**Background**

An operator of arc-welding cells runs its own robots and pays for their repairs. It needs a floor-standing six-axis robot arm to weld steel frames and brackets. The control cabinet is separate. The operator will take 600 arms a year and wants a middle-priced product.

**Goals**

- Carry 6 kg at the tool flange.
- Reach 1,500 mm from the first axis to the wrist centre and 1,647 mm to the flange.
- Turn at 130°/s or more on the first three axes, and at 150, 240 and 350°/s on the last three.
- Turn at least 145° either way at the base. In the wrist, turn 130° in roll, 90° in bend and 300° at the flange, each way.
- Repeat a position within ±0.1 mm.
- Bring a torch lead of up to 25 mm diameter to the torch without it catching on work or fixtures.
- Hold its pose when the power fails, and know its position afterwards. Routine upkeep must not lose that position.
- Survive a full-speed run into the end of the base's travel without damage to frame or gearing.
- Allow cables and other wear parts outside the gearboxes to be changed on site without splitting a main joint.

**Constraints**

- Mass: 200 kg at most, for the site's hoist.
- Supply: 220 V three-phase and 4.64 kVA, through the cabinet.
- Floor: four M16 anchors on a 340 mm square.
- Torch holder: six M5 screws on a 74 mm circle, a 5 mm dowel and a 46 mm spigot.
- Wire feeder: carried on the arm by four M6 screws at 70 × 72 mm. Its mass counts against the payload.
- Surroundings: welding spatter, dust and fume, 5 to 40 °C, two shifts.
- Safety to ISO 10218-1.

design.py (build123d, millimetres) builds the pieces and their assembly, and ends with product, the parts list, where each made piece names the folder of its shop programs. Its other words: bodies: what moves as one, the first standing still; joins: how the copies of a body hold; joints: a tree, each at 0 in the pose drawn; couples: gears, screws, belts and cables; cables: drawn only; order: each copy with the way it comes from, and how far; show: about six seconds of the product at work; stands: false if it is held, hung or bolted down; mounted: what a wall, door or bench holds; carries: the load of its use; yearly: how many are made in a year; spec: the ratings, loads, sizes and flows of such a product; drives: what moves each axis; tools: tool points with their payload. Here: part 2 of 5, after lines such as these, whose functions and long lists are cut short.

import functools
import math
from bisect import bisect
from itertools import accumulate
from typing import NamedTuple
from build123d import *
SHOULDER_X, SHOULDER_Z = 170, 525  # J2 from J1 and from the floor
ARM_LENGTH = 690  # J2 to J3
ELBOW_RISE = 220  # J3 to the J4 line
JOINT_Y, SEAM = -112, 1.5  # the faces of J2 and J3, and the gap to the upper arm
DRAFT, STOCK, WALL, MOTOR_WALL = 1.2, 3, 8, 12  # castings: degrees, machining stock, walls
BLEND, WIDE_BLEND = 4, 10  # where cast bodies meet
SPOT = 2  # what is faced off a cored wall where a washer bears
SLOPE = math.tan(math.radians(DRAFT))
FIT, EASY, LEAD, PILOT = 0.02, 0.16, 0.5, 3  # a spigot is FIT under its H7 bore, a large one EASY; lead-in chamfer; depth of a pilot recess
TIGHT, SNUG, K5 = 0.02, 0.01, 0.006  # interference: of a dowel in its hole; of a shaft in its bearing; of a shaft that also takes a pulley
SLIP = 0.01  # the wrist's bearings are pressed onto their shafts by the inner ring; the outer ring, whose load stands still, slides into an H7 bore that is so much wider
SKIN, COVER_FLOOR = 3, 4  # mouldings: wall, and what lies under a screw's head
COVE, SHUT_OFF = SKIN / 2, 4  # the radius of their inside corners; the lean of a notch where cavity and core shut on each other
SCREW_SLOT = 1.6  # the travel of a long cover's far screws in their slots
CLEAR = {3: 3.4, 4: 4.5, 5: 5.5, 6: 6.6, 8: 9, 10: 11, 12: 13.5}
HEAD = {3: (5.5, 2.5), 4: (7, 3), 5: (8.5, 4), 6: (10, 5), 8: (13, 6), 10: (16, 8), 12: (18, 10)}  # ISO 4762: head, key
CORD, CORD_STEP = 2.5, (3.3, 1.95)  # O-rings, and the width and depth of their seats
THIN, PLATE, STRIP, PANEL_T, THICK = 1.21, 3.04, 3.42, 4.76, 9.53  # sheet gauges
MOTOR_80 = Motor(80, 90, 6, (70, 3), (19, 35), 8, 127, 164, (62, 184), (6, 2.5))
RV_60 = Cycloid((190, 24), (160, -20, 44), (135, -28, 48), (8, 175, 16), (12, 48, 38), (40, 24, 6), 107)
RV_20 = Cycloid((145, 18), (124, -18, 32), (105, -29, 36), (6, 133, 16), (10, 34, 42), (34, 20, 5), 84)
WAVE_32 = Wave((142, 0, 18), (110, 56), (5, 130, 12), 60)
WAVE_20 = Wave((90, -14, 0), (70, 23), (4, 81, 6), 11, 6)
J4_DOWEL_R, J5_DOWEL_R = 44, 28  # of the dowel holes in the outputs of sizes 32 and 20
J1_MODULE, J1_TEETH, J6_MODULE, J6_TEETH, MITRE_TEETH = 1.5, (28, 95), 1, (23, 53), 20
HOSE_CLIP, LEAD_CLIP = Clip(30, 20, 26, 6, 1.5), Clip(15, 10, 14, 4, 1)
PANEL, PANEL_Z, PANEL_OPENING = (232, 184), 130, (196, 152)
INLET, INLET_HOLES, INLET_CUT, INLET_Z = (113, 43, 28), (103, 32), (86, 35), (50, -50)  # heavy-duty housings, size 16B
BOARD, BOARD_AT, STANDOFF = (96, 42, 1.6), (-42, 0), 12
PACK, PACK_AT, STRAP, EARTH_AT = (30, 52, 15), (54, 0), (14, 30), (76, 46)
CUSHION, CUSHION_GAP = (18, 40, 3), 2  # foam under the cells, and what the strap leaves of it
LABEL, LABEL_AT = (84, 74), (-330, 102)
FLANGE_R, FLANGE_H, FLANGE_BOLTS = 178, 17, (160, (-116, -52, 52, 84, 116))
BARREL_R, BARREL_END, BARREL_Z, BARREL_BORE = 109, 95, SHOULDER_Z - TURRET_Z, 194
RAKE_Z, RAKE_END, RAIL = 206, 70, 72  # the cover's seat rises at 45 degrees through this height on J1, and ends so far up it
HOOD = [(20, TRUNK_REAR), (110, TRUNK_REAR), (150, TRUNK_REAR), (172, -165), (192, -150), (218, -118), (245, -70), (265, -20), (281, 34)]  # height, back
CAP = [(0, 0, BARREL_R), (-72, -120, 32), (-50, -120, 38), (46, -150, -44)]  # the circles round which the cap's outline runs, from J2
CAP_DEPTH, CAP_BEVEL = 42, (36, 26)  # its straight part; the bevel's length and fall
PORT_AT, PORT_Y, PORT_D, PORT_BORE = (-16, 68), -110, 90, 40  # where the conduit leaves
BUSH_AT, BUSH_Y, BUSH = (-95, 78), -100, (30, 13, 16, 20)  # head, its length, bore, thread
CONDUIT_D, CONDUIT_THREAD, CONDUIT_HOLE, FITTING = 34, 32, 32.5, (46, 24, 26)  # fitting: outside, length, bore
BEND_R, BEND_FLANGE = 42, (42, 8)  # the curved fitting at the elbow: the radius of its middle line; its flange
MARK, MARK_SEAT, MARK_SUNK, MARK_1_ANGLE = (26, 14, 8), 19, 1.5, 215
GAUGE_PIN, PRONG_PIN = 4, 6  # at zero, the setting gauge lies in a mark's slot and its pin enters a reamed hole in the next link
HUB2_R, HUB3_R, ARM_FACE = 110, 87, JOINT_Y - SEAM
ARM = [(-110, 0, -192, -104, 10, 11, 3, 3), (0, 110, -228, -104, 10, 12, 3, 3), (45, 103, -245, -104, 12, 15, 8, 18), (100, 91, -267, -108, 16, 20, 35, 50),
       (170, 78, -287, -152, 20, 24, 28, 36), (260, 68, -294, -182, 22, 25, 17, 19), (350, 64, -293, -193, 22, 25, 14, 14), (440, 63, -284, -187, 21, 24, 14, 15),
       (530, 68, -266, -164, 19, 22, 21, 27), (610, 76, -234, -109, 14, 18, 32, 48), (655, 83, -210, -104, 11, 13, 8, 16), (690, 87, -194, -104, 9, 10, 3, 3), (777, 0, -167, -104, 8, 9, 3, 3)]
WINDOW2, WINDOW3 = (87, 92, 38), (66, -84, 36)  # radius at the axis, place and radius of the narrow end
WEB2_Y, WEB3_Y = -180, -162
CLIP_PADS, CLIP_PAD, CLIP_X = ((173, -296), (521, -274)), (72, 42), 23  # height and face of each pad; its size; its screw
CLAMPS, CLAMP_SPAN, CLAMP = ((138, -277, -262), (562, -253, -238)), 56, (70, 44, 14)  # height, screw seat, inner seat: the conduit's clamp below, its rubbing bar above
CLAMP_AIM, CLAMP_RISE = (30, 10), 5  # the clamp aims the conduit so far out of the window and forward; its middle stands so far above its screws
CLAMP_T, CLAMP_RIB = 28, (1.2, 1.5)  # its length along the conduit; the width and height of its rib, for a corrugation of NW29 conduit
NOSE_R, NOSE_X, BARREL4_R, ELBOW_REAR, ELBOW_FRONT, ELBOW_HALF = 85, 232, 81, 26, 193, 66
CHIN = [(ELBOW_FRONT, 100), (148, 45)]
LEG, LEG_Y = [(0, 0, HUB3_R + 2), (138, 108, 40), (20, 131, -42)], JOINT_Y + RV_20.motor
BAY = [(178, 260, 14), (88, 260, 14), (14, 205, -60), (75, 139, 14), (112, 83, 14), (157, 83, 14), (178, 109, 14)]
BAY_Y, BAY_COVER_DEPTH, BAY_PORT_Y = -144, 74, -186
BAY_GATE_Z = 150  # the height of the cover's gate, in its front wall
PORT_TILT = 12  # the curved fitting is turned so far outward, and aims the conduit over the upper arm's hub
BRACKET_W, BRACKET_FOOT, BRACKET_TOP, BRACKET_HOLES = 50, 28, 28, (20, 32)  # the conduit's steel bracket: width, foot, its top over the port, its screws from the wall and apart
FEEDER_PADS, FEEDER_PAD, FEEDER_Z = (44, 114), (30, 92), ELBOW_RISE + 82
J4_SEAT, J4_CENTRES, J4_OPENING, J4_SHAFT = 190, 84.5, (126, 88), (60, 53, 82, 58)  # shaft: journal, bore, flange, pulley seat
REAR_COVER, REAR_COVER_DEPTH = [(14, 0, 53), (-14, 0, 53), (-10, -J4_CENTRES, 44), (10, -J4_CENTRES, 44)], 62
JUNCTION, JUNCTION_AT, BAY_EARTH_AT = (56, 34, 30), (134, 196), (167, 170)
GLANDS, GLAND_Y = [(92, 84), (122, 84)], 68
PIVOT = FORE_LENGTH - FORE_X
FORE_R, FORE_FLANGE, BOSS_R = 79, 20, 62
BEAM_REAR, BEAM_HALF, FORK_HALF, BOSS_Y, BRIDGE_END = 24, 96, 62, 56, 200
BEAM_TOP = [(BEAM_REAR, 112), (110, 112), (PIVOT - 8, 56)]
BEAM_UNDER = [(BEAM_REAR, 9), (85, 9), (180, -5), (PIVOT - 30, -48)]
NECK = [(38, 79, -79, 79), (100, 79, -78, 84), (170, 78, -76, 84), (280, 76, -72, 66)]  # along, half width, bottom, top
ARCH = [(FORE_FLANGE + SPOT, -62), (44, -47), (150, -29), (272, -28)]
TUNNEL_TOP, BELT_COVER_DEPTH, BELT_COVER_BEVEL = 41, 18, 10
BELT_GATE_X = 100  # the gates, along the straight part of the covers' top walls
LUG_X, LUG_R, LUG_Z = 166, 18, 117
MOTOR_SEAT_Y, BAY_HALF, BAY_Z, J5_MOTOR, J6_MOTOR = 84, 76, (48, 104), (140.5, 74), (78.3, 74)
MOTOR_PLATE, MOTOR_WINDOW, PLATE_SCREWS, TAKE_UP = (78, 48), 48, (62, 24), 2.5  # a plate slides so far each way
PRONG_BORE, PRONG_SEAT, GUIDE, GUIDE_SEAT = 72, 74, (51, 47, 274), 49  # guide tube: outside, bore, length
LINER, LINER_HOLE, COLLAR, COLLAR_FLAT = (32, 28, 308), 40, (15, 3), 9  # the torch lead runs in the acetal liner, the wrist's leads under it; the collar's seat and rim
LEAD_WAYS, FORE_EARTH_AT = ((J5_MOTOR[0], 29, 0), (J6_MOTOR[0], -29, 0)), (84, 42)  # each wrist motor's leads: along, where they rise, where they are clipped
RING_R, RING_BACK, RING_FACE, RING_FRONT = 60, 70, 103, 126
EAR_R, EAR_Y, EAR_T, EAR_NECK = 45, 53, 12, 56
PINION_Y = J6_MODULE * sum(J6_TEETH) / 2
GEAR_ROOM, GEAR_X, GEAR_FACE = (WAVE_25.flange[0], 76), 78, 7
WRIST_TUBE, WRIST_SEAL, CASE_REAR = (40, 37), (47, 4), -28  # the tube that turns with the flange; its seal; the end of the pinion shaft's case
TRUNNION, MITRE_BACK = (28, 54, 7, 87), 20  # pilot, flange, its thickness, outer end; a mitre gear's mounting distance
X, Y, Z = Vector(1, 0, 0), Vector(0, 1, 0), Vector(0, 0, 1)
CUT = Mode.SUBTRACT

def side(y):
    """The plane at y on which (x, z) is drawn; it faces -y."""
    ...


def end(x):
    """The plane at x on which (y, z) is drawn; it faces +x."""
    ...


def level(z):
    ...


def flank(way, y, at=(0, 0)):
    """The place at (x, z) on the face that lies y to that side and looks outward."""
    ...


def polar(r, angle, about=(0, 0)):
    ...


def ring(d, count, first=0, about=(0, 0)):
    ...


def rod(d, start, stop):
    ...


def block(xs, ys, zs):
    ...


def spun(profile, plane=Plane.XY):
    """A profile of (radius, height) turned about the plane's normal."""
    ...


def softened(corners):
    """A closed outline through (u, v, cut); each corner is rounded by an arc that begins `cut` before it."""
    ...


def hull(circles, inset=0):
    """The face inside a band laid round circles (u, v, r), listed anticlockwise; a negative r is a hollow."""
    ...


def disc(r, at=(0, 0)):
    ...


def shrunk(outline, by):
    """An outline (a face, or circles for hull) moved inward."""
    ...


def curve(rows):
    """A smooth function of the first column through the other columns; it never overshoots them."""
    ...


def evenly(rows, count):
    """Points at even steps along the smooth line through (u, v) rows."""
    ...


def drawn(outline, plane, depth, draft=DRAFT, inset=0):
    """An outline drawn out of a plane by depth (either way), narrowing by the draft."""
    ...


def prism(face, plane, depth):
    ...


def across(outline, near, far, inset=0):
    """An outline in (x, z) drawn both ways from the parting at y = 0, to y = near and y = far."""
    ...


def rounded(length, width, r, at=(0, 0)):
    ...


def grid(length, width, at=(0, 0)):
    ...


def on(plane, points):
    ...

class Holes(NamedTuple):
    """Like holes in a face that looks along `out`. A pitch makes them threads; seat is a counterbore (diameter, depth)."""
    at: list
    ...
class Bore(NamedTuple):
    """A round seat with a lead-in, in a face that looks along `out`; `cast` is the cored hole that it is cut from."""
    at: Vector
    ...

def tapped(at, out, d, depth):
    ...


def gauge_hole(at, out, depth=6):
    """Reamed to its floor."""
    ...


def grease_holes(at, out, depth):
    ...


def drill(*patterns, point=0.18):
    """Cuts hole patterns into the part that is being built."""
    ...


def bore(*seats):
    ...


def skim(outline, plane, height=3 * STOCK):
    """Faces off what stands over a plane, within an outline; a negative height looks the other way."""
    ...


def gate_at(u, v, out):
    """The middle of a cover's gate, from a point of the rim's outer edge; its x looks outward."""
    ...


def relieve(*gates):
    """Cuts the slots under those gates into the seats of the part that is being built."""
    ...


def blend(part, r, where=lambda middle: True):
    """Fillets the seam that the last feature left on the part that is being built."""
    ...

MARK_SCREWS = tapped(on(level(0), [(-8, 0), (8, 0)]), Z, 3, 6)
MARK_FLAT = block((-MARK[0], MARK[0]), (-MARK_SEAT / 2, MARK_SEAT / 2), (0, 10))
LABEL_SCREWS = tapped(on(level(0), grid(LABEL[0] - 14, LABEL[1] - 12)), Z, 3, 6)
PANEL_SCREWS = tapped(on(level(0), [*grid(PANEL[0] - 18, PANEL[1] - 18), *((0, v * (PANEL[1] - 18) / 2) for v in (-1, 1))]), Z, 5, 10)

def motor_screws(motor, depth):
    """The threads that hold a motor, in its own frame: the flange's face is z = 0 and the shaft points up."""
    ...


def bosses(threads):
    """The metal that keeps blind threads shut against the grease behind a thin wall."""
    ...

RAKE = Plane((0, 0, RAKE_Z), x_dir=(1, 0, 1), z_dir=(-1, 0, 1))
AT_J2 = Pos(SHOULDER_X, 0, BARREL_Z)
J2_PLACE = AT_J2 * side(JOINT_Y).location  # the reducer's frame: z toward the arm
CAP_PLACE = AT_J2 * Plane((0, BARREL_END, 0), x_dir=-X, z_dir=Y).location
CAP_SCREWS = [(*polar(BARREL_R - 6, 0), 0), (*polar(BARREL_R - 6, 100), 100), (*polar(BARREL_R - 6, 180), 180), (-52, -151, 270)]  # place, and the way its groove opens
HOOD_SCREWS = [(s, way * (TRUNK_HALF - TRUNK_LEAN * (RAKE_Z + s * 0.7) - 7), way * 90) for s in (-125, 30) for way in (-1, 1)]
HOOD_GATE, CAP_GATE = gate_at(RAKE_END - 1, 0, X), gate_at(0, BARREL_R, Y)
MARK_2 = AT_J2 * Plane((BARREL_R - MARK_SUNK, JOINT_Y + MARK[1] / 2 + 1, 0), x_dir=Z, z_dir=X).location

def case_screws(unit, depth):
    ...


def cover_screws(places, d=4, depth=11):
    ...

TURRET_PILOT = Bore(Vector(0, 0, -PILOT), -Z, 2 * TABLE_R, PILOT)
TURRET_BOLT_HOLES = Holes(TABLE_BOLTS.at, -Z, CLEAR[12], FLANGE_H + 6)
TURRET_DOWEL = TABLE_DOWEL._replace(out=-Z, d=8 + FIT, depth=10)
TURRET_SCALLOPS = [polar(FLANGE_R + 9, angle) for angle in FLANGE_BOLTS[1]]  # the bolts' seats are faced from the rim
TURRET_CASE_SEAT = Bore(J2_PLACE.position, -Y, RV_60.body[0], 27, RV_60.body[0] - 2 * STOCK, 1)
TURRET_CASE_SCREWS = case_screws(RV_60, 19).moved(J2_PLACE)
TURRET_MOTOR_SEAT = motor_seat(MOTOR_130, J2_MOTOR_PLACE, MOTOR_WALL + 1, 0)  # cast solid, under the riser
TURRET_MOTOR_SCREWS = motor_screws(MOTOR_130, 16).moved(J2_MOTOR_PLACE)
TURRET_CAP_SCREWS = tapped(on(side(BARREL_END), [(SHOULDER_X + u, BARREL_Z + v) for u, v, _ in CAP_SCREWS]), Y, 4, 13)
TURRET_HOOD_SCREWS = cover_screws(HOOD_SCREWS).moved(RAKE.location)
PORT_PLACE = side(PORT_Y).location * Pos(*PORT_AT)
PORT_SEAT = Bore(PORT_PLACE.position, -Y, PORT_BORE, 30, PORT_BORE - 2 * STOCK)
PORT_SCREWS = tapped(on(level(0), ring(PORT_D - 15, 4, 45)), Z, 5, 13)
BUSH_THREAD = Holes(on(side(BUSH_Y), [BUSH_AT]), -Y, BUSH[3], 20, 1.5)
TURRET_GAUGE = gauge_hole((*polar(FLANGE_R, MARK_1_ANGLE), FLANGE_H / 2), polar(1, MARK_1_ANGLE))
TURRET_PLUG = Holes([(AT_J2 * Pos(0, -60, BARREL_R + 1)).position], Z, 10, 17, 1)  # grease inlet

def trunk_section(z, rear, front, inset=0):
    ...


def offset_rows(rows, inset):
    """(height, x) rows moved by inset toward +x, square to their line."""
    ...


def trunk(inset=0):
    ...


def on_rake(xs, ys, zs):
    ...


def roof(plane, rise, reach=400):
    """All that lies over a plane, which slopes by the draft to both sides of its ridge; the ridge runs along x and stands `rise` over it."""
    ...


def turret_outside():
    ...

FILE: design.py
@functools.cache
def turret_room():
    """What the cores form: the J1 motor's bay, the J2 motor's bay with its cable way, and the grease chamber of J2."""
    seat, r = JOINT_Y + RV_60.motor, BARREL_BORE / 2
    with BuildPart() as bay:
        add(trunk(WALL))
        add(block((-300, 400), (-150, 150), (0, FLANGE_H + 5)), mode=CUT)
        add(rod(2 * BARREL_R, (0, -150, 0), (0, 150, 0)).moved(AT_J2), mode=CUT)
        for way in (-1, 1):  # rails under the cover's seat
            add(on_rake((-150, 200), (way * RAIL, way * 150), (-16, 100)), mode=CUT)
        add(on_rake((RAKE_END - 14, 300), (-150, 150), (-6, 100)), mode=CUT)
        add(on_rake((-400, 300), (-150, 150), (12, 400)), mode=CUT)
        add(prism(Face(softened([(-162, -70, 22), (40, -70, 40), (40, 70, 40), (-162, 70, 22)])), level(-15), FLANGE_H + 25))
        add(rod(PORT_SEAT.cast, PORT_SEAT.at - Y * 10, PORT_SEAT.at + Y * 34))
    with BuildPart() as barrel:
        with BuildSketch(Plane.XZ):
            case, back = TURRET_CASE_SEAT.cast / 2, MOTOR_WALL - RV_60.motor
            add(Face(softened([(0, 10, 0), (case, 10, 0), (case, -25, 0), (r, -25, 6), (r, back, 6), (0, back, 0)])))
            add(Face(softened([(0, -RV_60.motor - STOCK, 0), (r, -RV_60.motor - STOCK, 6), (r, JOINT_Y - BARREL_END - 10, 0), (0, JOINT_Y - BARREL_END - 10, 0)])))
        revolve(axis=Axis.Z)
        add(bosses(TURRET_MOTOR_SCREWS.moved(J2_PLACE.inverse())), mode=CUT)
    way = prism(hull([(-30, -60, 34), (-62, -116, 26)]), side(seat + 40), seat + 30 - BARREL_END).moved(AT_J2)
    return bay.part + barrel.part.moved(J2_PLACE) + way


def make_turret():
    with BuildPart() as turret:
        add(turret_outside())
        add(turret_room(), mode=CUT)
        skim(rounded(500, 400, 0), level(-PILOT), -3 * STOCK)
        for at in TURRET_SCALLOPS:
            skim(disc(40, at), level(FLANGE_H), 6)
        skim(disc(BARREL_R + 4, (SHOULDER_X, BARREL_Z)), side(JOINT_Y))
        skim(rounded(200, 126, 0, (PORT_AT[0], PORT_AT[1] + 12)) - rounded(300, 22, 0, (0, 11)), side(PORT_Y))
        skim(disc(20, BUSH_AT), side(BUSH_Y))
        skim(shrunk(CAP, -4).moved(Pos(SHOULDER_X, BARREL_Z)), side(BARREL_END), -2 * STOCK)
        skim(disc(88, (SHOULDER_X, BARREL_Z)), side(JOINT_Y + RV_60.motor), -2 * STOCK)
        add(on_rake((-300, RAKE_END), (-110, 110), (0, 10)), mode=CUT)
        add(MARK_FLAT.moved(MARK_2), mode=CUT)
        relieve(RAKE.location * HOOD_GATE, CAP_PLACE * CAP_GATE)
        bore(TURRET_PILOT, TURRET_CASE_SEAT, *TURRET_MOTOR_SEAT, PORT_SEAT)
        drill(TURRET_BOLT_HOLES, TURRET_DOWEL, TURRET_CASE_SCREWS, TURRET_MOTOR_SCREWS, TURRET_CAP_SCREWS, TURRET_HOOD_SCREWS,
              PORT_SCREWS.moved(PORT_PLACE), BUSH_THREAD, MARK_SCREWS.moved(MARK_2), TURRET_PLUG)
        drill(TURRET_GAUGE, point=0.3)
    return turret.part


# ================================================================ upper arm
AT_J3 = Pos(0, 0, ARM_LENGTH)
HUBS = [(RV_60, 0, WEB2_Y, WINDOW2), (RV_20, ARM_LENGTH, WEB3_Y, WINDOW3)]  # reducer, height, the web's outer face, window
MARK_3_ARM = AT_J3 * Plane((HUB3_R - MARK_SUNK, ARM_FACE - MARK[1] / 2 - 1, 0), x_dir=Z, z_dir=X).location


def output_points(unit):
    """Two groups of three screws, fore and aft of the axis."""
    _, r, spread = unit.output
    return [polar(r, middle + k * spread) for middle in (0, 180) for k in (-1, 0, 1)]


ARM_FLOORS = [Bore(Vector(0, JOINT_Y - unit.carrier[2] + PILOT + STOCK, z), Y, unit.body[0] + 3, STOCK, lead=0) for unit, z, _, _ in HUBS]  # faced with the pilots, 1 mm off the reducers' cases
ARM_SEATS = [Bore(Vector(0, JOINT_Y - unit.carrier[2] + PILOT, z), Y, unit.carrier[0], PILOT, lead=1) for unit, z, _, _ in HUBS]
ARM_HOLES = [Holes(on(side(web), [(u, v + z) for u, v in output_points(unit)]), -Y, CLEAR[unit.output[0]], 24) for unit, z, web, _ in HUBS]
ARM_PLUGS = [Holes(on(side(web), [(0, z - unit.output[1] + 6)]), -Y, 10, 23, 1) for unit, z, web, _ in HUBS]
CARRIER_RINGS = (28, 12)  # the O-rings round a carrier's middle and round its grease hole
ARM_RING_SEATS = [Holes([seat.at - Y * PILOT - Z * off for seat, off in zip(ARM_SEATS, offsets)], Y, d + 2 * CORD, CORD_STEP[1])
                  for d, offsets in zip(CARRIER_RINGS, ((0, 0), [unit.output[1] - 6 for unit, *_ in HUBS]))]
ARM_DOWELS = [Holes([seat.at - Y * PILOT + Z * unit.output[1]], Y, unit.output[0] - TIGHT, depth, reamed=True) for seat, (unit, *_), depth in zip(ARM_SEATS, HUBS, (12, 8))]
ARM_GAUGE = gauge_hole((HUB2_R, ARM_FACE - 12, 0), X)  # between the fork's lugs
CLIP_SCREWS = tapped([Vector(CLIP_X, y, z) for z, y in CLIP_PADS], -Y, 6, 12)
CLAMP_HOLES = Holes([Vector(way * CLAMP_SPAN / 2, y - 4, z) for z, y, _ in CLAMPS for way in (-1, 1)], -Y, CLEAR[6], 21, seat=(12, 4))
CLAMP_SEATS = [Pos(0, y, z) for z, _, y in CLAMPS]
CLAMP_PLACE = Rot(0, -CLAMP_AIM[1], 0) * Pos(0, 0, CLAMP_RISE) * Rot(-CLAMP_AIM[0], 0, 0)  # on the lower seat; its z runs along the conduit


def arm_loft(inset, low, high):
    """The upper arm through sections at even steps along its edge, from height low to high."""
    line, flank, sections = curve(ARM), curve([row[:2] for row in ARM[1:-1]]), []
    width = lambda z: math.sqrt(HUB2_R ** 2 - z * z) if z < 0 else math.sqrt(HUB3_R ** 2 - (z - ARM_LENGTH) ** 2) if z > ARM_LENGTH else flank(z)[0]
    fine = [(z := low + (high - low) * k / 2000, width(z)) for k in range(2001)]
    run = [0, *accumulate(math.dist(a, b) for a, b in zip(fine, fine[1:]))]
    count = round(run[-1] / 26)
    for k in range(count + 1):
        z, w = fine[min(bisect(run, run[-1] * k / count) - 1, 2000)]
        _, y0, y1, cx, cy, ix, iy = z, *line(z)[1:]
        share = w / (HUB2_R if z < 0 else HUB3_R if z > ARM_LENGTH else w)
        lean = (line(z + 1)[2] - line(z - 1)[2]) / 2
        w, y0, y1, cx, ix = w - inset, y0 + inset, y1 - inset * math.hypot(1, lean), (cx - inset / 2) * share, max(ix - inset / 2, 3) * share
        cy, iy, crown = cy - inset / 2, max(iy - inset / 2, 3), 1.5 * SLOPE * w
        half = [(w - cx, y0 + crown, 0.3 * cx), (w, y0 + cy, 0.45 * cy), (w, y1 - iy - crown, 0.45 * iy), (w - ix, y1 - crown, 0.45 * ix)]
        sections.append(level(z) * softened([(0, y0, 0), *half, (0, y1, 0), *((-u, v, cut) for u, v, cut in half[::-1])]))
    return Solid.make_loft(sections)


@functools.cache
def arm_outside():
    with BuildPart() as arm:
        add(arm_loft(0, -HUB2_R + 0.8, ARM_LENGTH + HUB3_R - 0.8))
        add(roof(Plane((0, ARM_FACE, ARM_LENGTH / 2), x_dir=Z, z_dir=Y), 4.5, 500), mode=CUT)
        for z, y in CLIP_PADS:
            pad = drawn(rounded(*CLIP_PAD, 12, (0, z)), side(y + 22), 30, 0)
            add(pad - roof(Plane((0, y, z), x_dir=Z, z_dir=-Y), STOCK, 100))
        for v in (-12, 12):  # the zero mark's fork at J2
            add(drawn(rounded(16, 12, 4, (ARM_FACE - 12, v)), end(HUB2_R - 5), 11, 5))
    return arm.part


@functools.cache
def arm_room():
    """What the cores form: the channel with its two windows, and the two hubs' recesses."""
    with BuildPart() as room:
        add(arm_loft(WALL - 1, 70, ARM_LENGTH - 60))
        for (unit, z, web, (r, to, end_r)), hub in zip(HUBS, (HUB2_R, HUB3_R)):
            add(rod(2 * hub - 4, (0, web - STOCK, z), (0, -90, z)), mode=CUT)
        for z, _, y in CLAMPS:
            add(block((-100, 100), (y, y - 50), (z - 9, z + 9)), mode=CUT)
        add(rod(CONDUIT_D, (0, CONDUIT_D / 2, -CLAMP_T), (0, CONDUIT_D / 2, CLAMP_T)).moved(CLAMP_SEATS[0] * CLAMP_PLACE))  # the conduit's saddle
        for z, y in CLIP_PADS:
            add(rod(18, (CLIP_X, y, z), (CLIP_X, y + 20, z)), mode=CUT)
        for unit, z, web, (r, to, end_r) in HUBS:
            add(prism(hull([(0, z, r), (0, z + to, end_r)]), side(web - STOCK), web + 305))
            wide, narrow, step = unit.flange[0] / 2 + 4, unit.body[0] / 2 + 4, unit.flange[1] + unit.screws[0] + 3
            floor = unit.carrier[2] - PILOT - STOCK
            add(spun([(0, -12), (wide, -12), (wide, step - 2), (wide - 2, step), (narrow, step), (narrow, floor), (0, floor)], side(JOINT_Y).shift_origin((0, JOINT_Y, z))))
    return room.part


def make_upper_arm():
    with BuildPart() as arm:
        add(arm_outside())
        add(arm_room(), mode=CUT)
        skim(rounded(300, 1000, 0, (0, ARM_LENGTH / 2)), side(ARM_FACE), -20)
        for unit, z, web, _ in HUBS:
            skim(disc(unit.output[1] + 18, (0, z)), side(web), STOCK + 1)
        for z, y in CLIP_PADS:
            skim(rounded(CLIP_PAD[0] + 4, CLIP_PAD[1] + 4, 0, (0, z)), side(y))
        add(MARK_FLAT.moved(MARK_3_ARM), mode=CUT)
        bore(*ARM_FLOORS, *ARM_SEATS)
        drill(*ARM_HOLES, *ARM_PLUGS, *ARM_DOWELS, CLIP_SCREWS, CLAMP_HOLES, MARK_SCREWS.moved(MARK_3_ARM))
        drill(ARM_GAUGE, point=0.3)
        drill(*ARM_RING_SEATS, point=0)
    return arm.part


# ================================================================ elbow housing
J3_PLACE = side(JOINT_Y).location
J3_MOTOR_PLACE = J3_PLACE * Pos(0, 0, -RV_20.motor)
ON_J4 = lambda x: Plane((x, 0, ELBOW_RISE), x_dir=Y, z_dir=X)
J4_PLACE = ON_J4(J4_SEAT).location
REAR_PLACE = Plane((ELBOW_REAR, 0, ELBOW_RISE), x_dir=-Y, z_dir=-X).location  # the rear plate's inner face; its z looks backward
BAY_PLACE = side(BAY_Y).location
BAY_SCREWS = [(183, 186, 0), (82, 232, 180), (140, 78, 270), (134, 265, 90)]
BAY_GATE = gate_at(BAY[0][0] + BAY[0][2] + BAY_Y * SLOPE, BAY_GATE_Z, X)
MARK_3 = Plane((HUB3_R - MARK_SUNK, JOINT_Y + MARK[1] / 2 + 1, 0), x_dir=Z, z_dir=X).location
MARK_4 = Plane((NOSE_X - MARK[1] / 2 - 1, MARK_SUNK - NOSE_R, ELBOW_RISE), x_dir=Z, z_dir=-Y).location
ELBOW_CASE_SEAT = Bore(J3_PLACE.position, -Y, RV_20.body[0], 22, RV_20.body[0] - 2 * STOCK, 1)
ELBOW_CASE_SCREWS = case_screws(RV_20, 14).moved(J3_PLACE)
ELBOW_MOTOR_SEAT = [Bore(J3_MOTOR_PLACE.position, Y, MOTOR_80.pilot[0], MOTOR_80.pilot[1] + CORD_STEP[1]),  # the short pilot enters whole, and its end presses the O-ring on a shoulder
                    Bore(J3_MOTOR_PLACE.position, Y, MOTOR_80.pilot[0] - 10, MOTOR_WALL + 1, lead=0)]  # cast solid, under the riser
ELBOW_MOTOR_SCREWS = motor_screws(MOTOR_80, 14).moved(J3_MOTOR_PLACE)
NOSE_SEAT = Bore(ON_J4(NOSE_X).origin, X, WAVE_32.flange[0], NOSE_X - J4_SEAT, 118, 1)
NOSE_CASE_SCREWS = case_screws(WAVE_32, 14).moved(J4_PLACE)
SEAL_RING_SCREWS = tapped(on(level(0), ring(156, 6, 30)), Z, 4, 10)
REAR_SCREWS = tapped(on(level(0), [*(polar(73, angle) for angle in (25, 90, 155, 195, 345)), (-55, -118), (55, -118)]), Z, 5, 13)
REAR_DOWELS = Holes(on(level(0), [polar(70, 0), polar(70, 180)]), Z, 5 - TIGHT, 9, reamed=True)
JUNCTION_SCREWS = tapped(on(level(0), [(JUNCTION_AT[0] + way * (JUNCTION[0] / 2 + 5), JUNCTION_AT[1]) for way in (-1, 1)]), Z, 4, 13)
BAY_EARTH_SCREW = tapped(on(level(0), [BAY_EARTH_AT]), Z, 4, 13)
FEEDER_SCREWS = tapped(on(level(FEEDER_Z), [(x, way * 36) for x in FEEDER_PADS for way in (-1, 1)]), Z, 6, 10)  # for the wire feeder
GLAND_THREADS = Holes(on(side(GLAND_Y), GLANDS), Y, 16, 16, 1.5)
ELBOW_PLUG = Holes([Vector(-HUB3_R - 1, -68, 0)], -X, 10, 16, 1)  # grease inlet


def bracket_place():
    """The heel of the conduit's bracket on the bay's seat, flush with the cover's back wall at the port; its x looks outward."""
    (u0, v0, r0), (u1, v1, r1) = BAY[2:4]
    out = Vector(polar(1, math.degrees(math.atan2(v1 - v0, u1 - u0) - math.acos((r0 - r1) / math.hypot(u1 - u0, v1 - v0)))))
    return Plane(Vector((u0 + u1) / 2, (v0 + v1) / 2) + out * ((r0 + r1) / 2 + SLOPE * BAY_PORT_Y), x_dir=out, z_dir=Z).location


ON_BRACKET = bracket_place()
PORT_RISE = BAY_Y - BAY_PORT_Y  # over the seat
BRACKET_PORT = Plane((0, 0, PORT_RISE), x_dir=Y, z_dir=X).location  # where the conduit comes in; its z looks outward
BAY_PORT = ON_BRACKET * BRACKET_PORT * Rot(0, 0, PORT_TILT)  # in the cover's back, not under it, so that the fitting's mouth stands over J3 in the middle of its range
BEND_MOUTH = Plane((BEND_R, 0, BEND_FLANGE[1] + BEND_R), x_dir=Y, z_dir=X)  # the root of the curved fitting's socket
BRACKET_SCREWS = tapped(on(level(0), [(-BRACKET_HOLES[0], way * BRACKET_HOLES[1] / 2) for way in (-1, 1)]), Z, 5, 15)


def bracket_width(z):
    """Over its bend the bracket narrows as the cover's notch does."""
    return BRACKET_W - 2 * (z - 2 * PLATE) * math.tan(math.radians(SHUT_OFF))


def elbow_box(rear):
    return Face(softened([(rear, 62, 8), (110, 45, 20), (*CHIN[1], 4), (*CHIN[0], 8), (ELBOW_FRONT, ELBOW_RISE + 20, 0), (rear, ELBOW_RISE + 20, 0)]))


@functools.cache
def elbow_outside():
    with BuildPart() as elbow:
        add(across(elbow_box(ELBOW_REAR - 4.5), -ELBOW_HALF, ELBOW_HALF))
        barrel = spun([(0, 0), (BARREL4_R, 0), (BARREL4_R, ELBOW_FRONT - 12), (NOSE_R, ELBOW_FRONT - 4), (NOSE_R, NOSE_X + 10), (0, NOSE_X + 10)], ON_J4(0))
        add(barrel - roof(Plane((NOSE_X, 0, ELBOW_RISE), x_dir=Z, z_dir=X), 4.5) - roof(Plane((ELBOW_REAR, 0, ELBOW_RISE), x_dir=Z, z_dir=-X), 4.5))
        blend(elbow, BLEND, lambda p: p.X > ELBOW_FRONT - 1)
        add(drawn(BAY, side(0), STOCK - BAY_Y))
        add(drawn(LEG, side(LEG_Y + STOCK), ELBOW_HALF + LEG_Y + STOCK + 1))
        add(drawn(disc(HUB3_R + 0.8), side(-ELBOW_HALF + 4), STOCK + 4 - JOINT_Y - ELBOW_HALF))
        for x in FEEDER_PADS:
            add(across(rounded(FEEDER_PAD[0], 40, 1.5, (x, FEEDER_Z - 20 + STOCK)), -FEEDER_PAD[1] / 2, FEEDER_PAD[1] / 2))
            blend(elbow, BLEND / 2)
        add(drawn([(*at, 15 + k) for k, at in enumerate(GLANDS)], side(ELBOW_HALF - 4), ELBOW_HALF - 4 - GLAND_Y - STOCK, 5))
        blend(elbow, BLEND / 2)
    return elbow.part


@functools.cache
def elbow_room():
    """What the cores form: the box with its barrel and side bay, and the grease chamber of J3."""
    wall, rim, r = WALL - 1, ELBOW_REAR + 16, BARREL4_R - WALL
    with BuildPart() as room:
        add(prism(shrunk(elbow_box(rim - WALL), WALL) - disc(HUB3_R - 4) & rounded(2 * (J4_SEAT - 18), 600, 0), side(ELBOW_HALF - wall), 2 * (ELBOW_HALF - wall)))
        add(spun([(0, 10), (J4_OPENING[0] / 2, 10), (J4_OPENING[0] / 2, rim), (r - 3, rim), (r, rim + 3), (r, J4_SEAT - 23), (r - 3, J4_SEAT - 20), (NOSE_SEAT.cast / 2, J4_SEAT - 20), (NOSE_SEAT.cast / 2, J4_SEAT + STOCK),
                  (NOSE_SEAT.d / 2 - STOCK, J4_SEAT + STOCK), (NOSE_SEAT.d / 2 - STOCK, NOSE_X + 12), (0, NOSE_X + 12)], ON_J4(0)))
        add(prism(rounded(J4_OPENING[1], 110, 10, (0, ELBOW_RISE - 66)), end(10), rim))
        bay = prism(hull(BAY, 11), side(-40), -BAY_Y - 30) - block((J4_SEAT - 18, 300), (0, -NOSE_R - 6), (0, 400))
        posts = [rod(15, (u, -40, v), (u, BAY_Y - 20, v)) for u, v, _ in BAY_SCREWS]
        bridge = [block((x, 300), (BAY_Y + 10, BAY_Y - 20), (z, JUNCTION_AT[1] + 10)) for x, z in ((0, JUNCTION_AT[1] - 10), (BAY_EARTH_AT[0] - 8, BAY_EARTH_AT[1] - 8))]
        ledge = block((-BRACKET_FOOT - 2, 0), (-BRACKET_W / 2, BRACKET_W / 2), (-12, 20)).moved(BAY_PLACE * ON_BRACKET)
        add(bay - posts - bridge - ledge)
        add([rod(16, p + Z, p - Z * 17) for p in FEEDER_SCREWS.at], mode=CUT)
        case, back = ELBOW_CASE_SEAT.cast / 2, MOTOR_WALL - RV_20.motor
        add(spun([(0, 10), (case, 10), (case, -20), (72, -20), (76, -24), (76, back + 4), (72, back), (0, back)], side(JOINT_Y)))
        add(bosses(ELBOW_MOTOR_SCREWS), mode=CUT)
    return room.part

def make_elbow_housing():
    with BuildPart() as elbow:
        add(elbow_outside())
        add(elbow_room(), mode=CUT)
        skim(disc(HUB3_R + 3), side(JOINT_Y))
        skim(rounded(200, 260, 0, (130, 180)), side(BAY_Y))
        skim(disc(56), side(LEG_Y), -STOCK - 1)
        skim(rounded(90, 60, 0, (107, GLANDS[0][1])), side(GLAND_Y), -2 * STOCK)
        skim(disc(NOSE_R + 3, (0, ELBOW_RISE)), end(NOSE_X))
        skim(rounded(200, 240, 0, (0, 210)), end(ELBOW_REAR), -3 * STOCK)
        skim(rounded(140, 120, 0, (80, 0)), level(FEEDER_Z))
        add(MARK_FLAT.moved(MARK_3), mode=CUT)
        add(MARK_FLAT.moved(MARK_4), mode=CUT)
        relieve(BAY_PLACE * BAY_GATE)
        bore(ELBOW_CASE_SEAT, *ELBOW_MOTOR_SEAT, NOSE_SEAT)
        drill(ELBOW_CASE_SCREWS, ELBOW_MOTOR_SCREWS, NOSE_CASE_SCREWS, SEAL_RING_SCREWS.moved(ON_J4(NOSE_X).location), REAR_SCREWS.moved(REAR_PLACE), REAR_DOWELS.moved(REAR_PLACE),
              cover_screws(BAY_SCREWS).moved(BAY_PLACE), JUNCTION_SCREWS.moved(BAY_PLACE), BRACKET_SCREWS.moved(BAY_PLACE * ON_BRACKET), BAY_EARTH_SCREW.moved(BAY_PLACE), FEEDER_SCREWS, GLAND_THREADS, MARK_SCREWS.moved(MARK_3), MARK_SCREWS.moved(MARK_4), ELBOW_PLUG)
    return elbow.part


# ================================================================ forearm
J4_OUTPUT = ring(100, 16, 180 / 16)
FORE_POINTS = [p for p in J4_OUTPUT if p[1] < TUNNEL_TOP]  # twelve of the reducer's sixteen threads
FORE_PILOT = Bore(Vector(0, 0, 0), -X, WAVE_32.output[0], PILOT, GUIDE_SEAT - 2 * STOCK)
FORE_BORE = Bore(Vector(PILOT, 0, 0), -X, GUIDE_SEAT, FORE_FLANGE, FORE_PILOT.cast, 0.3)
FORE_HOLES = Holes(on(end(PILOT), FORE_POINTS), -X, CLEAR[5], FORE_FLANGE + SPOT - PILOT + 1)
FORE_SEAT = (110, 19.05, 34)  # the flange's inner face is milled under the washers: the flat's width, the cut's, and its top
FORE_DOWEL = Holes(on(end(PILOT), [(0, -J4_DOWEL_R)]), -X, 6 - TIGHT, 9, reamed=True)
BELT_COVER_SCREWS = [(BEAM_REAR + 7, 28, 180), (BEAM_REAR + 6.5, 88, 180), (215, -5, 256), (PIVOT + BOSS_R - 6, 0, 0)]
BELT_GATES = {way: gate_at(-way * BELT_GATE_X, BEAM_TOP[1][1] - BEAM_HALF * SLOPE, Y) for way in (-1, 1)}
LUG_SCREW = tapped([Vector(LUG_X, 0, LUG_Z)], Z, 6, 9)
LEAD_CLIP_SCREWS = tapped(on(level(TUNNEL_TOP), [(x + LEAD_CLIP.reach, y) for x, _, y in LEAD_WAYS]), -Z, LEAD_CLIP.screw, BAY_Z[0] - TUNNEL_TOP + 2)
FORE_EARTH_SCREW = LEAD_CLIP_SCREWS._replace(at=on(level(TUNNEL_TOP), [FORE_EARTH_AT]))
PRONG_POINTS = ring(WAVE_20.screws[1], WAVE_20.screws[2], 30)
FORE_GAUGE = gauge_hole((FORE_FLANGE / 2, -FORE_R - 0.5, 0), -Y)
PIN_5_AT = (50, -20)  # at J5's zero a pin goes through the prong into the ear
PRONG_GAUGE = Holes(on(side(-BEAM_HALF), [(PIVOT + PIN_5_AT[0], PIN_5_AT[1])]), -Y, PRONG_PIN, BEAM_HALF - BOSS_Y + 1, reamed=True)
PRONG_MARKS = Holes(on(end(PIVOT + BOSS_R + 1), [(-70, -7), (-70, 7)]), X, 4, 5)


def prong_features(way):
    """The seats and threads in the prong on that side: -1 carries the J5 drive, 1 the J6 drive."""
    out, motor = Y * way, J6_MOTOR if way > 0 else J5_MOTOR
    seats = [Bore(Vector(PIVOT, way * BEAM_HALF, 0), out, WAVE_20.flange[0] + 2, BEAM_HALF - PRONG_SEAT, PRONG_BORE - 2 * STOCK), Bore(Vector(PIVOT, way * PRONG_SEAT, 0), out, PRONG_BORE, PRONG_SEAT - BOSS_Y + 1, PRONG_BORE - 2 * STOCK)]
    holes = [tapped(on(side(way * PRONG_SEAT), [(PIVOT + u, v) for u, v in PRONG_POINTS]), out, 4, 13), tapped(on(side(way * MOTOR_SEAT_Y), grid(*PLATE_SCREWS, motor)), out, 4, 10),
             tapped(on(side(way * BEAM_HALF), [place[:2] for place in BELT_COVER_SCREWS]), out, 3, 9)]
    return seats, holes


@functools.cache
def beam_outline():
    with BuildSketch() as outline:
        with BuildLine():
            Polyline(BEAM_UNDER[1], BEAM_UNDER[0], BEAM_TOP[0], BEAM_TOP[1])
            TangentArc(BEAM_TOP[1], BEAM_TOP[2], tangent=(1, 0))
            Line(BEAM_TOP[2], BEAM_UNDER[3])
            blend = TangentArc(BEAM_UNDER[1], BEAM_UNDER[2], tangent=(1, 0))
            TangentArc(BEAM_UNDER[2], BEAM_UNDER[3], tangent=blend % 1)
        make_face()
        with Locations((PIVOT, 0)):
            Circle(BOSS_R + 2)
        fillet(outline.vertices().filter_by(lambda v: PIVOT - BOSS_R < v.X < PIVOT), 8)
        fillet(outline.vertices().group_by(Axis.X)[0], 16)
    return outline.face()


@functools.cache
def forearm_outside():
    with BuildPart() as forearm:
        add(rod(2 * FORE_R + 1, (-10, 0, 0), (NECK[0][0] + 4, 0, 0)) - roof(Plane((0, 0, 0), x_dir=Z, z_dir=-X), 4.5))
        for x, half, low, high in NECK:
            with BuildSketch(end(x)):
                with Locations((0, (low + high) / 2)):
                    Ellipse(half, (high - low) / 2)
        loft()
        add(across(beam_outline(), -BEAM_HALF - STOCK, BEAM_HALF + STOCK))
        add(rod(2 * LUG_R, (LUG_X, 0, 100), (LUG_X, 0, LUG_Z + STOCK)))
    return forearm.part


def underside():
    """The room under the arch."""
    with BuildPart() as room:
        with BuildSketch(side(0)):
            with BuildLine():
                TangentArc(ARCH[0], ARCH[1], tangent=(0.3, 1))
                Spline(*ARCH[1:], tangents=((1, 0.26), (1, -0.06)))
                Polyline(ARCH[3], (ARCH[3][0] + 30, -42), (ARCH[3][0] + 30, -100), (ARCH[0][0], -100), ARCH[0])
            make_face()
        extrude(amount=FORE_R + 5, both=True)
    return room.part - prism(beam_outline(), side(100), 200)


MOTOR_POCKET = ((J5_MOTOR[0] + J6_MOTOR[0]) / 2, J5_MOTOR[1]), (J5_MOTOR[0] - J6_MOTOR[0] + MOTOR_PLATE[0] + 2 * TAKE_UP + 1, MOTOR_PLATE[1] + 6)  # middle, size


@functools.cache
def forearm_room():
    """What the cores form: the way of the torch lead, the room between the prongs, the motors' bay and the prongs' pockets."""
    with BuildPart() as room:
        add(prism(rounded(2 * FORK_HALF, 140, 12, (0, TUNNEL_TOP - 70)), end(FORE_FLANGE + SPOT), BRIDGE_END + 20))
        add(prism(rounded(300, 2 * FORK_HALF, 24, (BRIDGE_END + 150, 0)), level(-99), 240))
        for way in (-1, 1):
            add(rod(2 * BOSS_R - 3, (PIVOT, way * BOSS_Y, 0), (PIVOT, way * (FORK_HALF + 1), 0)), mode=CUT)
        add(underside())
        add(rod(FORE_BORE.cast, (-14, 0, 0), (FORE_FLANGE + SPOT + 1, 0, 0)))
        add(rod(PRONG_BORE - 2 * STOCK, (PIVOT, -BEAM_HALF - 10, 0), (PIVOT, BEAM_HALF + 10, 0)))
        bay = Face(softened([(BEAM_REAR + 8, BAY_Z[0], 5), (BRIDGE_END - 8, BAY_Z[0], 5), (BRIDGE_END - 8, BAY_Z[1] - 6, 5), (LUG_X - 30, BAY_Z[1], 10), (BEAM_REAR + 8, BAY_Z[1], 12)]))
        add(prism(bay, side(BAY_HALF), 2 * BAY_HALF))
        for (x, z), (_, y, _) in zip((J5_MOTOR, J6_MOTOR), LEAD_WAYS):
            add(prism(rounded(MOTOR_WINDOW, MOTOR_WINDOW, 4, (x, z)), side(BEAM_HALF + 10), 2 * BEAM_HALF + 20))
            add(prism(rounded(32, 21, 9, (x, y)), level(TUNNEL_TOP - 14), 30))  # the leads' way up
        web = shrunk(beam_outline(), WALL + 1) & rounded(300, 300, 0, (BRIDGE_END + 150 - 4, 0))
        web = web - disc(BOSS_R - 2, (PIVOT, 0)) - disc(7, BELT_COVER_SCREWS[2][:2])
        for way in (-1, 1):
            add(prism(web.faces().sort_by(SortBy.AREA)[-1], side(way * (FORK_HALF + WALL)), -way * 36))
            add(prism(rounded(MOTOR_POCKET[1][0] - 4, MOTOR_POCKET[1][1] - 4, 5, MOTOR_POCKET[0]), side(way * (MOTOR_SEAT_Y + STOCK)), -way * 19))
    return room.part


def make_forearm():
    with BuildPart() as forearm:
        add(forearm_outside())
        add(forearm_room(), mode=CUT)
        skim(disc(FORE_R + 5), end(0), -3 * STOCK)
        skim(disc(LUG_R + 2, (LUG_X, 0)), level(LUG_Z))
        for way in (-1, 1):
            seats, holes = prong_features(way)
            skim(rounded(500, 300, 0, (PIVOT / 2 + 30, 0)), side(way * BEAM_HALF), -way * 3 * STOCK)
            skim(rounded(*MOTOR_POCKET[1], 6.5, MOTOR_POCKET[0]), side(way * MOTOR_SEAT_Y), -way * 20)
            relieve(flank(way, BEAM_HALF) * BELT_GATES[way])
            bore(*seats)
            drill(*holes)
        flat, width, top = FORE_SEAT
        with BuildSketch(level(top)):
            with Locations((FORE_FLANGE + width / 2, 0)):
                SlotCenterToCenter(flat, width, rotation=90)
        extrude(amount=-top - FORE_R - 2, mode=CUT)
        bore(FORE_PILOT, FORE_BORE)
        drill(FORE_HOLES, FORE_DOWEL, LUG_SCREW, LEAD_CLIP_SCREWS, FORE_EARTH_SCREW, PRONG_GAUGE)
        drill(FORE_GAUGE, PRONG_MARKS, point=0.3)
    return forearm.part


# ================================================================ wrist body
EAR_POINTS = [polar(30, angle) for angle in (45, 90, 135, 225, 270, 315)]
EAR_SEAT = Bore(Vector(0, -EAR_Y, 0), -Y, WAVE_20.output[0], WAVE_20.output[1] - PRONG_SEAT + EAR_Y)
EAR_HOLES = Holes(on(side(-EAR_Y + EAR_SEAT.depth), EAR_POINTS), -Y, CLEAR[4], EAR_T + SPOT)
EAR_DOWEL = Holes(on(side(-EAR_Y + EAR_SEAT.depth), [(J5_DOWEL_R, 0)]), -Y, 5 - TIGHT, 6, reamed=True)
EAR_BAND = (55, 63, 55)  # the faced band under the J5 screws' washers: its middle radius, its width, and the angle at which it ends
EAR_ACCESS = Holes(on(side(EAR_Y), EAR_POINTS), Y, 6.5, 20)  # a straight driver reaches the J5 screws through these
EAR_MARKS = Holes(on(side(-EAR_Y), [(54, -7), (54, 7)]), -Y, 4, 5)
EAR_GAUGE = Holes(on(side(-EAR_Y), [PIN_5_AT]), -Y, PRONG_PIN, 7, reamed=True)
TRUNNION_SEAT = Bore(Vector(0, EAR_Y, 0), Y, TRUNNION[0], 5)
MITRE_POCKET = Holes([Vector(0, EAR_Y - 5, 0)], Y, 23, 18)
TRUNNION_SCREWS = tapped(on(side(EAR_Y), ring(44, 4, 45)), Y, 4, 11)
WRIST_SEATS = [Bore(Vector(RING_FACE, 0, 0), X, GEAR_ROOM[0], RING_FACE - GEAR_ROOM[1], GEAR_ROOM[0] - 2 * STOCK), Bore(Vector(GEAR_ROOM[1], 0, 0), X, *WRIST_SEAL, 36, 0.3),
               Bore(Vector(GEAR_ROOM[1], 0, 0), X, WRIST_TUBE[0] + 2, GEAR_ROOM[1] - RING_BACK + 2, 36, 0)]  # the reducer's, the seal's, the tube's way
WRIST_PLUGS = [*(grease_holes((GEAR_ROOM[1] + 6, *polar(RING_R, angle)), (0, *polar(1, angle)), 16) for angle in (-45, 45)),  # the gear room's inlet and outlet, and the mitre gears'
               grease_holes((CASE_REAR, PINION_Y - 3, 0), -X, 20)]
PINION_BORE = Holes([Vector(GEAR_ROOM[1], PINION_Y, 0)], X, 22 + SLIP, GEAR_ROOM[1] + 2, reamed=True)
PINION_RELIEF = Holes(PINION_BORE.at, X, 22.5, GEAR_ROOM[1] - MITRE_BACK - 10)  # the tail bearing passes freely as far as its seat
PINION_WAY = Bore(Vector(RING_FACE, PINION_Y, 0), X, J6_MODULE * (J6_TEETH[0] + 2) + 0.6, RING_FACE - GEAR_ROOM[1], lead=0)
PINION_SEAT = Bore(Vector(GEAR_ROOM[1], PINION_Y, 0), X, 24 + SLIP, 7, 22, 0.3)
KEEPER_SCREWS = tapped(on(end(GEAR_ROOM[1]), [(PINION_Y - 2, -15.4), (PINION_Y - 2, 15.4)]), X, 3, 9)
CASE_H, KEEPER_PAD = 35, (40, 10)  # the height of the pinion shaft's case; height and length of the pad at its root, which keeps the keeper screws' threads shut against the grease
RING_SCREWS = tapped(on(level(0), ring(109, 12)), Z, 4, 14)
ON_J6 = end(0).location  # z along J6, from the wrist centre


@functools.cache
def wrist_outside():
    with BuildPart() as wrist:
        with BuildSketch(side(0)) as ears:
            Circle(EAR_R)
            Rectangle(RING_BACK + 6, EAR_NECK, align=(Align.MIN, Align.CENTER))
            fillet(ears.vertices().filter_by(lambda v: 0 < v.X < EAR_R), 10)
        extrude(amount=EAR_Y + 10, both=True)
        for way in (-1, 1):
            add(roof(Plane((0, way * EAR_Y, 0), x_dir=X, z_dir=Y * way), STOCK), mode=CUT)
        add(spun([(0, RING_BACK - 2), (RING_R - 2, RING_BACK), (RING_R, RING_BACK + 2), (RING_R, RING_FACE + 10), (0, RING_FACE + 10)], end(0)) - roof(Plane((RING_FACE, 0, 0), x_dir=Y, z_dir=X), 4))
    return wrist.part


@functools.cache
def wrist_room():
    """What the core forms: the way between the ears, and the gear room."""
    with BuildPart() as room:
        add(prism(rounded(2 * RING_BACK, 2 * (EAR_Y - EAR_T), 5), level(-RING_R - 10), 2 * RING_R + 20))
        add(block((-RING_BACK, RING_BACK + 1), (-EAR_Y, EAR_T + SPOT - EAR_Y), (-RING_R - 10, RING_R + 10)), mode=CUT)
        add(rod(52, (0, EAR_Y - 17, 0), (0, EAR_Y, 0)), mode=CUT)
        for height, rear in ((CASE_H, CASE_REAR), (KEEPER_PAD[0], RING_BACK - KEEPER_PAD[1])):  # the pinion shaft's case, and its pad
            add(prism(rounded(40, height, 8, (PINION_Y + 6, 0)), end(rear), RING_BACK + 3 - rear), mode=CUT)
        r, way = WRIST_SEATS[0].cast / 2, WRIST_SEATS[2].cast / 2
        add(spun([(0, RING_BACK - 5), (way, RING_BACK - 5), (way, GEAR_ROOM[1] + STOCK), (r, GEAR_ROOM[1] + STOCK), (r, RING_FACE + 12), (0, RING_FACE + 12)], end(0)))
    return room.part


def make_wrist_body():
    with BuildPart() as wrist:
        add(wrist_outside())
        add(wrist_room(), mode=CUT)
        skim(disc(RING_R + 2), end(RING_FACE))
        for way in (-1, 1):
            skim(rounded(2 * RING_BACK - 4, 120, 0), side(way * EAR_Y), -way * 3 * STOCK)
        r, width, angle = EAR_BAND
        with BuildSketch(side(EAR_T - EAR_Y)):
            with BuildLine(mode=Mode.PRIVATE) as path:
                CenterArc((0, 0), r, angle, 360 - 2 * angle)
            SlotArc(path.edge(), width)
        extrude(amount=2 * SPOT, dir=Y, mode=CUT)
        bore(*WRIST_SEATS, EAR_SEAT, TRUNNION_SEAT, PINION_WAY, PINION_SEAT)
        drill(PINION_BORE, PINION_RELIEF, EAR_DOWEL, KEEPER_SCREWS, RING_SCREWS.moved(end(RING_FACE).location), EAR_HOLES, EAR_ACCESS, EAR_MARKS, EAR_GAUGE, TRUNNION_SCREWS, *WRIST_PLUGS)
        drill(MITRE_POCKET, point=0)
    return wrist.part


# ================================================================ moulded covers (origin: on the seat, z outward)
def coved(room, r):
    """Rounds the creases of a cover's room, over its seat."""
    room = room.solid()
    bend = lambda edge: Vector.get_angle(*(face.normal_at(edge @ 0.5) for face in sides[edge]))
    sides = {}
    for face in room.faces():
        for edge in face.edges():
            sides.setdefault(edge, []).append(face)
    creases = [edge for edge in sides if len(sides[edge]) == 2 and edge.bounding_box().max.Z > LEAD and bend(edge) > 15]
    return room.fillet(r, creases) if creases else room


class Cover(NamedTuple):
    outer: Solid
    room: Solid
    screws: list  # place, and the way in which the groove opens
    screw: int
    gate: Location = None
    ports: tuple = ()
    flares: tuple = ()  # notches whose faces all lean, on past the wall
    slotted: tuple = ()  # the screws whose holes are slots along x

    def grooves(self, grow=0, floor=COVER_FLOOR, flare=1):
        r, depth = HEAD[self.screw][0] / 2 + 0.8 + grow, self.outer.bounding_box().max.Z + 2
        return [drawn([(u, v, r), (*polar(18, angle, (u, v)), r + flare)], level(floor), depth, -DRAFT) for u, v, angle in self.screws]

    def holes(self):
        r, slot = CLEAR[self.screw] / 2, SCREW_SLOT / 2
        return [prism(hull([(u - slot, v, r), (u + slot, v, r)]) if k in self.slotted else disc(r, (u, v)), level(-1), COVER_FLOOR + 2) for k, (u, v, _) in enumerate(self.screws)]

    def hollow(self):
        """The room, less the bosses behind the grooves, with its corners rounded."""
        return coved(coved(self.room, SKIN) - self.grooves(SKIN - 0.5, -2, flare=4), COVE)


def moulded(cover):
    with BuildPart() as shell:
        add(cover.outer)
        add(cover.hollow(), mode=CUT)
        add([*cover.grooves(), *cover.holes(), *cover.ports, *cover.flares], mode=CUT)
    return shell.part


def tray(outline, depth, edge, inset, draft=DRAFT, bevelled=False):
    """The outside and the room of a flat-topped cover with a rounded or a bevelled edge."""
    bodies = []
    for wall in (0, SKIN):
        body = drawn(outline, level(-wall), depth, draft, inset + wall - wall * math.tan(math.radians(draft)))
        rim = body.faces().sort_by(Axis.Z)[-1].edges()
        bodies.append(body.chamfer(edge - wall * (2 - math.sqrt(2)), None, rim) if bevelled else body.fillet(edge - wall, rim))
    return bodies


def flipped(places):
    return [(-u, v, 180 - angle) for u, v, angle in places]


@functools.cache
def hood_cover():
    def body(inset):
        loft = Solid.make_loft([trunk_section(z, x, 260, inset) for z, x in offset_rows(evenly(HOOD, 18), inset)]).moved(RAKE.location.inverse())
        stop = RAKE_END - 1 - inset
        return (loft & prism(Face(Wire.make_polygon([(-300, -inset), (stop + inset / 30, -inset), (stop - 5, 150), (-300, 150)])), side(150), 300)).solid()
    return Cover(body(0), body(SKIN), HOOD_SCREWS, 4, HOOD_GATE)


@functools.cache
def cap_cover():
    outline, (length, fall) = [(-u, v, r) for u, v, r in CAP[::-1]], CAP_BEVEL

    def body(wall):
        steps = [(-wall, wall), (CAP_DEPTH - wall / 3, wall + 1), (CAP_DEPTH + length - wall, fall + wall / 2)]
        return Solid.make_loft([level(z) * hull(outline, inset).outer_wire() for z, inset in steps], ruled=True)
    return Cover(body(0), body(SKIN), flipped(CAP_SCREWS), 4, CAP_GATE)


@functools.cache
def bay_cover():
    """It is notched round the conduit's bracket, and lifts off without the conduit; the notch flares toward the rim."""
    height = BAY_COVER_DEPTH - SKIN - 0.5
    notch = drawn(rounded(BRACKET_FOOT / 2, bracket_width(height) + 1, 0, (-BRACKET_FOOT / 4, 0)), level(height), -height - 1, -SHUT_OFF).moved(ON_BRACKET)
    return Cover(*tray(BAY, BAY_COVER_DEPTH, 6, -BAY_Y * SLOPE), BAY_SCREWS, 4, BAY_GATE, flares=(notch,))


REAR_COVER_SCREWS = [(0, 48, 90), (49, -J4_CENTRES, 0), (-49, -J4_CENTRES, 180)]


@functools.cache
def rear_cover():
    return Cover(*tray(REAR_COVER, REAR_COVER_DEPTH, 8, 0), REAR_COVER_SCREWS, 4, ports=(rod(LINER_HOLE, (0, 0, REAR_COVER_DEPTH - SKIN - 1), (0, 0, REAR_COVER_DEPTH + 1)),))


@functools.cache
def belt_cover(way):
    outer, room = tray(beam_outline(), BELT_COVER_DEPTH, BELT_COVER_BEVEL, BEAM_HALF * SLOPE, 2, bevelled=True)
    if way > 0:
        outer, room = (mirror(body, Plane.YZ, Mode.PRIVATE) for body in (outer, room))
    return Cover(outer, room, flipped(BELT_COVER_SCREWS) if way > 0 else BELT_COVER_SCREWS, 3, BELT_GATES[way], slotted=(2, 3))


def make_turret_cover():
    return moulded(hood_cover())


def make_shoulder_cap():
    return moulded(cap_cover())


def make_elbow_cover():
    return moulded(bay_cover())


def make_rear_cover():
    return moulded(rear_cover())


def make_right_belt_cover():
    return moulded(belt_cover(-1))


def make_left_belt_cover():
    return moulded(belt_cover(1))


# ================================================================ sheet pieces (origin: on the underside)
INLET_SCREWS = tapped(on(level(PANEL_T), [p for v in INLET_Z for p in grid(*INLET_HOLES, (0, v))]), Z, 4, PANEL_T + 2)
STRAP_H = PACK[2] + CUSHION_GAP
STRAP_SPAN = PACK[0] / 2 + 0.5 + THIN + STRAP[0] - 5
STRAP_SCREWS = tapped(on(level(0), [(PACK_AT[0] + way * STRAP_SPAN, PACK_AT[1]) for way in (-1, 1)]), -Z, 4, PANEL_T + 2)
EARTH_SCREW = tapped(on(level(0), [EARTH_AT]), -Z, 4, PANEL_T + 2)
BOARD_POINTS = grid(BOARD[0] - 9, BOARD[1] - 9)
STANDOFF_HOLES = Holes(on(level(PANEL_T), [(BOARD_AT[0] + u, BOARD_AT[1] + v) for u, v in BOARD_POINTS]), Z, 4.2, PANEL_T + 1)


def pierce(holes, d):
    """Round holes in the sketch that is being drawn."""
    with Locations(*((p.X, p.Y) for p in holes.at)):
        Circle(d / 2, mode=CUT)


def panel_blank():
    with BuildSketch() as blank:
        RectangleRounded(*PANEL, 8)
        with Locations(*((0, v) for v in INLET_Z)):
            RectangleRounded(*INLET_CUT, 2, mode=CUT)
        pierce(PANEL_SCREWS, CLEAR[5])
    return blank.face()


def make_connector_panel():
    with BuildPart() as panel:
        extrude(panel_blank(), PANEL_T, Z)
        drill(INLET_SCREWS, STRAP_SCREWS, EARTH_SCREW, STANDOFF_HOLES)
    return panel.part


def label_blank():
    with BuildSketch() as blank:
        RectangleRounded(*LABEL, 2)
        pierce(LABEL_SCREWS, CLEAR[3])
    return blank.face()


def make_rating_plate():
    with BuildPart() as plate:
        extrude(label_blank(), THIN, Z)
    return plate.part


def make_battery_strap():
    half, foot = PACK[0] / 2 + 0.5, STRAP[0]
    with BuildPart() as strap:
        with BuildSketch(Plane.XZ) as hat:
            Polygon((0, STRAP_H), (half, STRAP_H), (half, 0), (half + THIN + foot, 0), (half + THIN + foot, THIN), (half + THIN, THIN), (half + THIN, STRAP_H + THIN), (0, STRAP_H + THIN), align=None)
            for (u, v), r in (((half, STRAP_H), THIN), ((half + THIN, THIN), THIN), ((half, 0), 2 * THIN), ((half + THIN, STRAP_H + THIN), 2 * THIN)):
                fillet(hat.vertices().sort_by_distance((u, v))[0], r)
            mirror(about=Plane.YZ)
        extrude(amount=STRAP[1] / 2, both=True)
        with Locations((-STRAP_SPAN, 0, THIN), (STRAP_SPAN, 0, THIN)):
            Hole(CLEAR[4] / 2)
    return strap.part
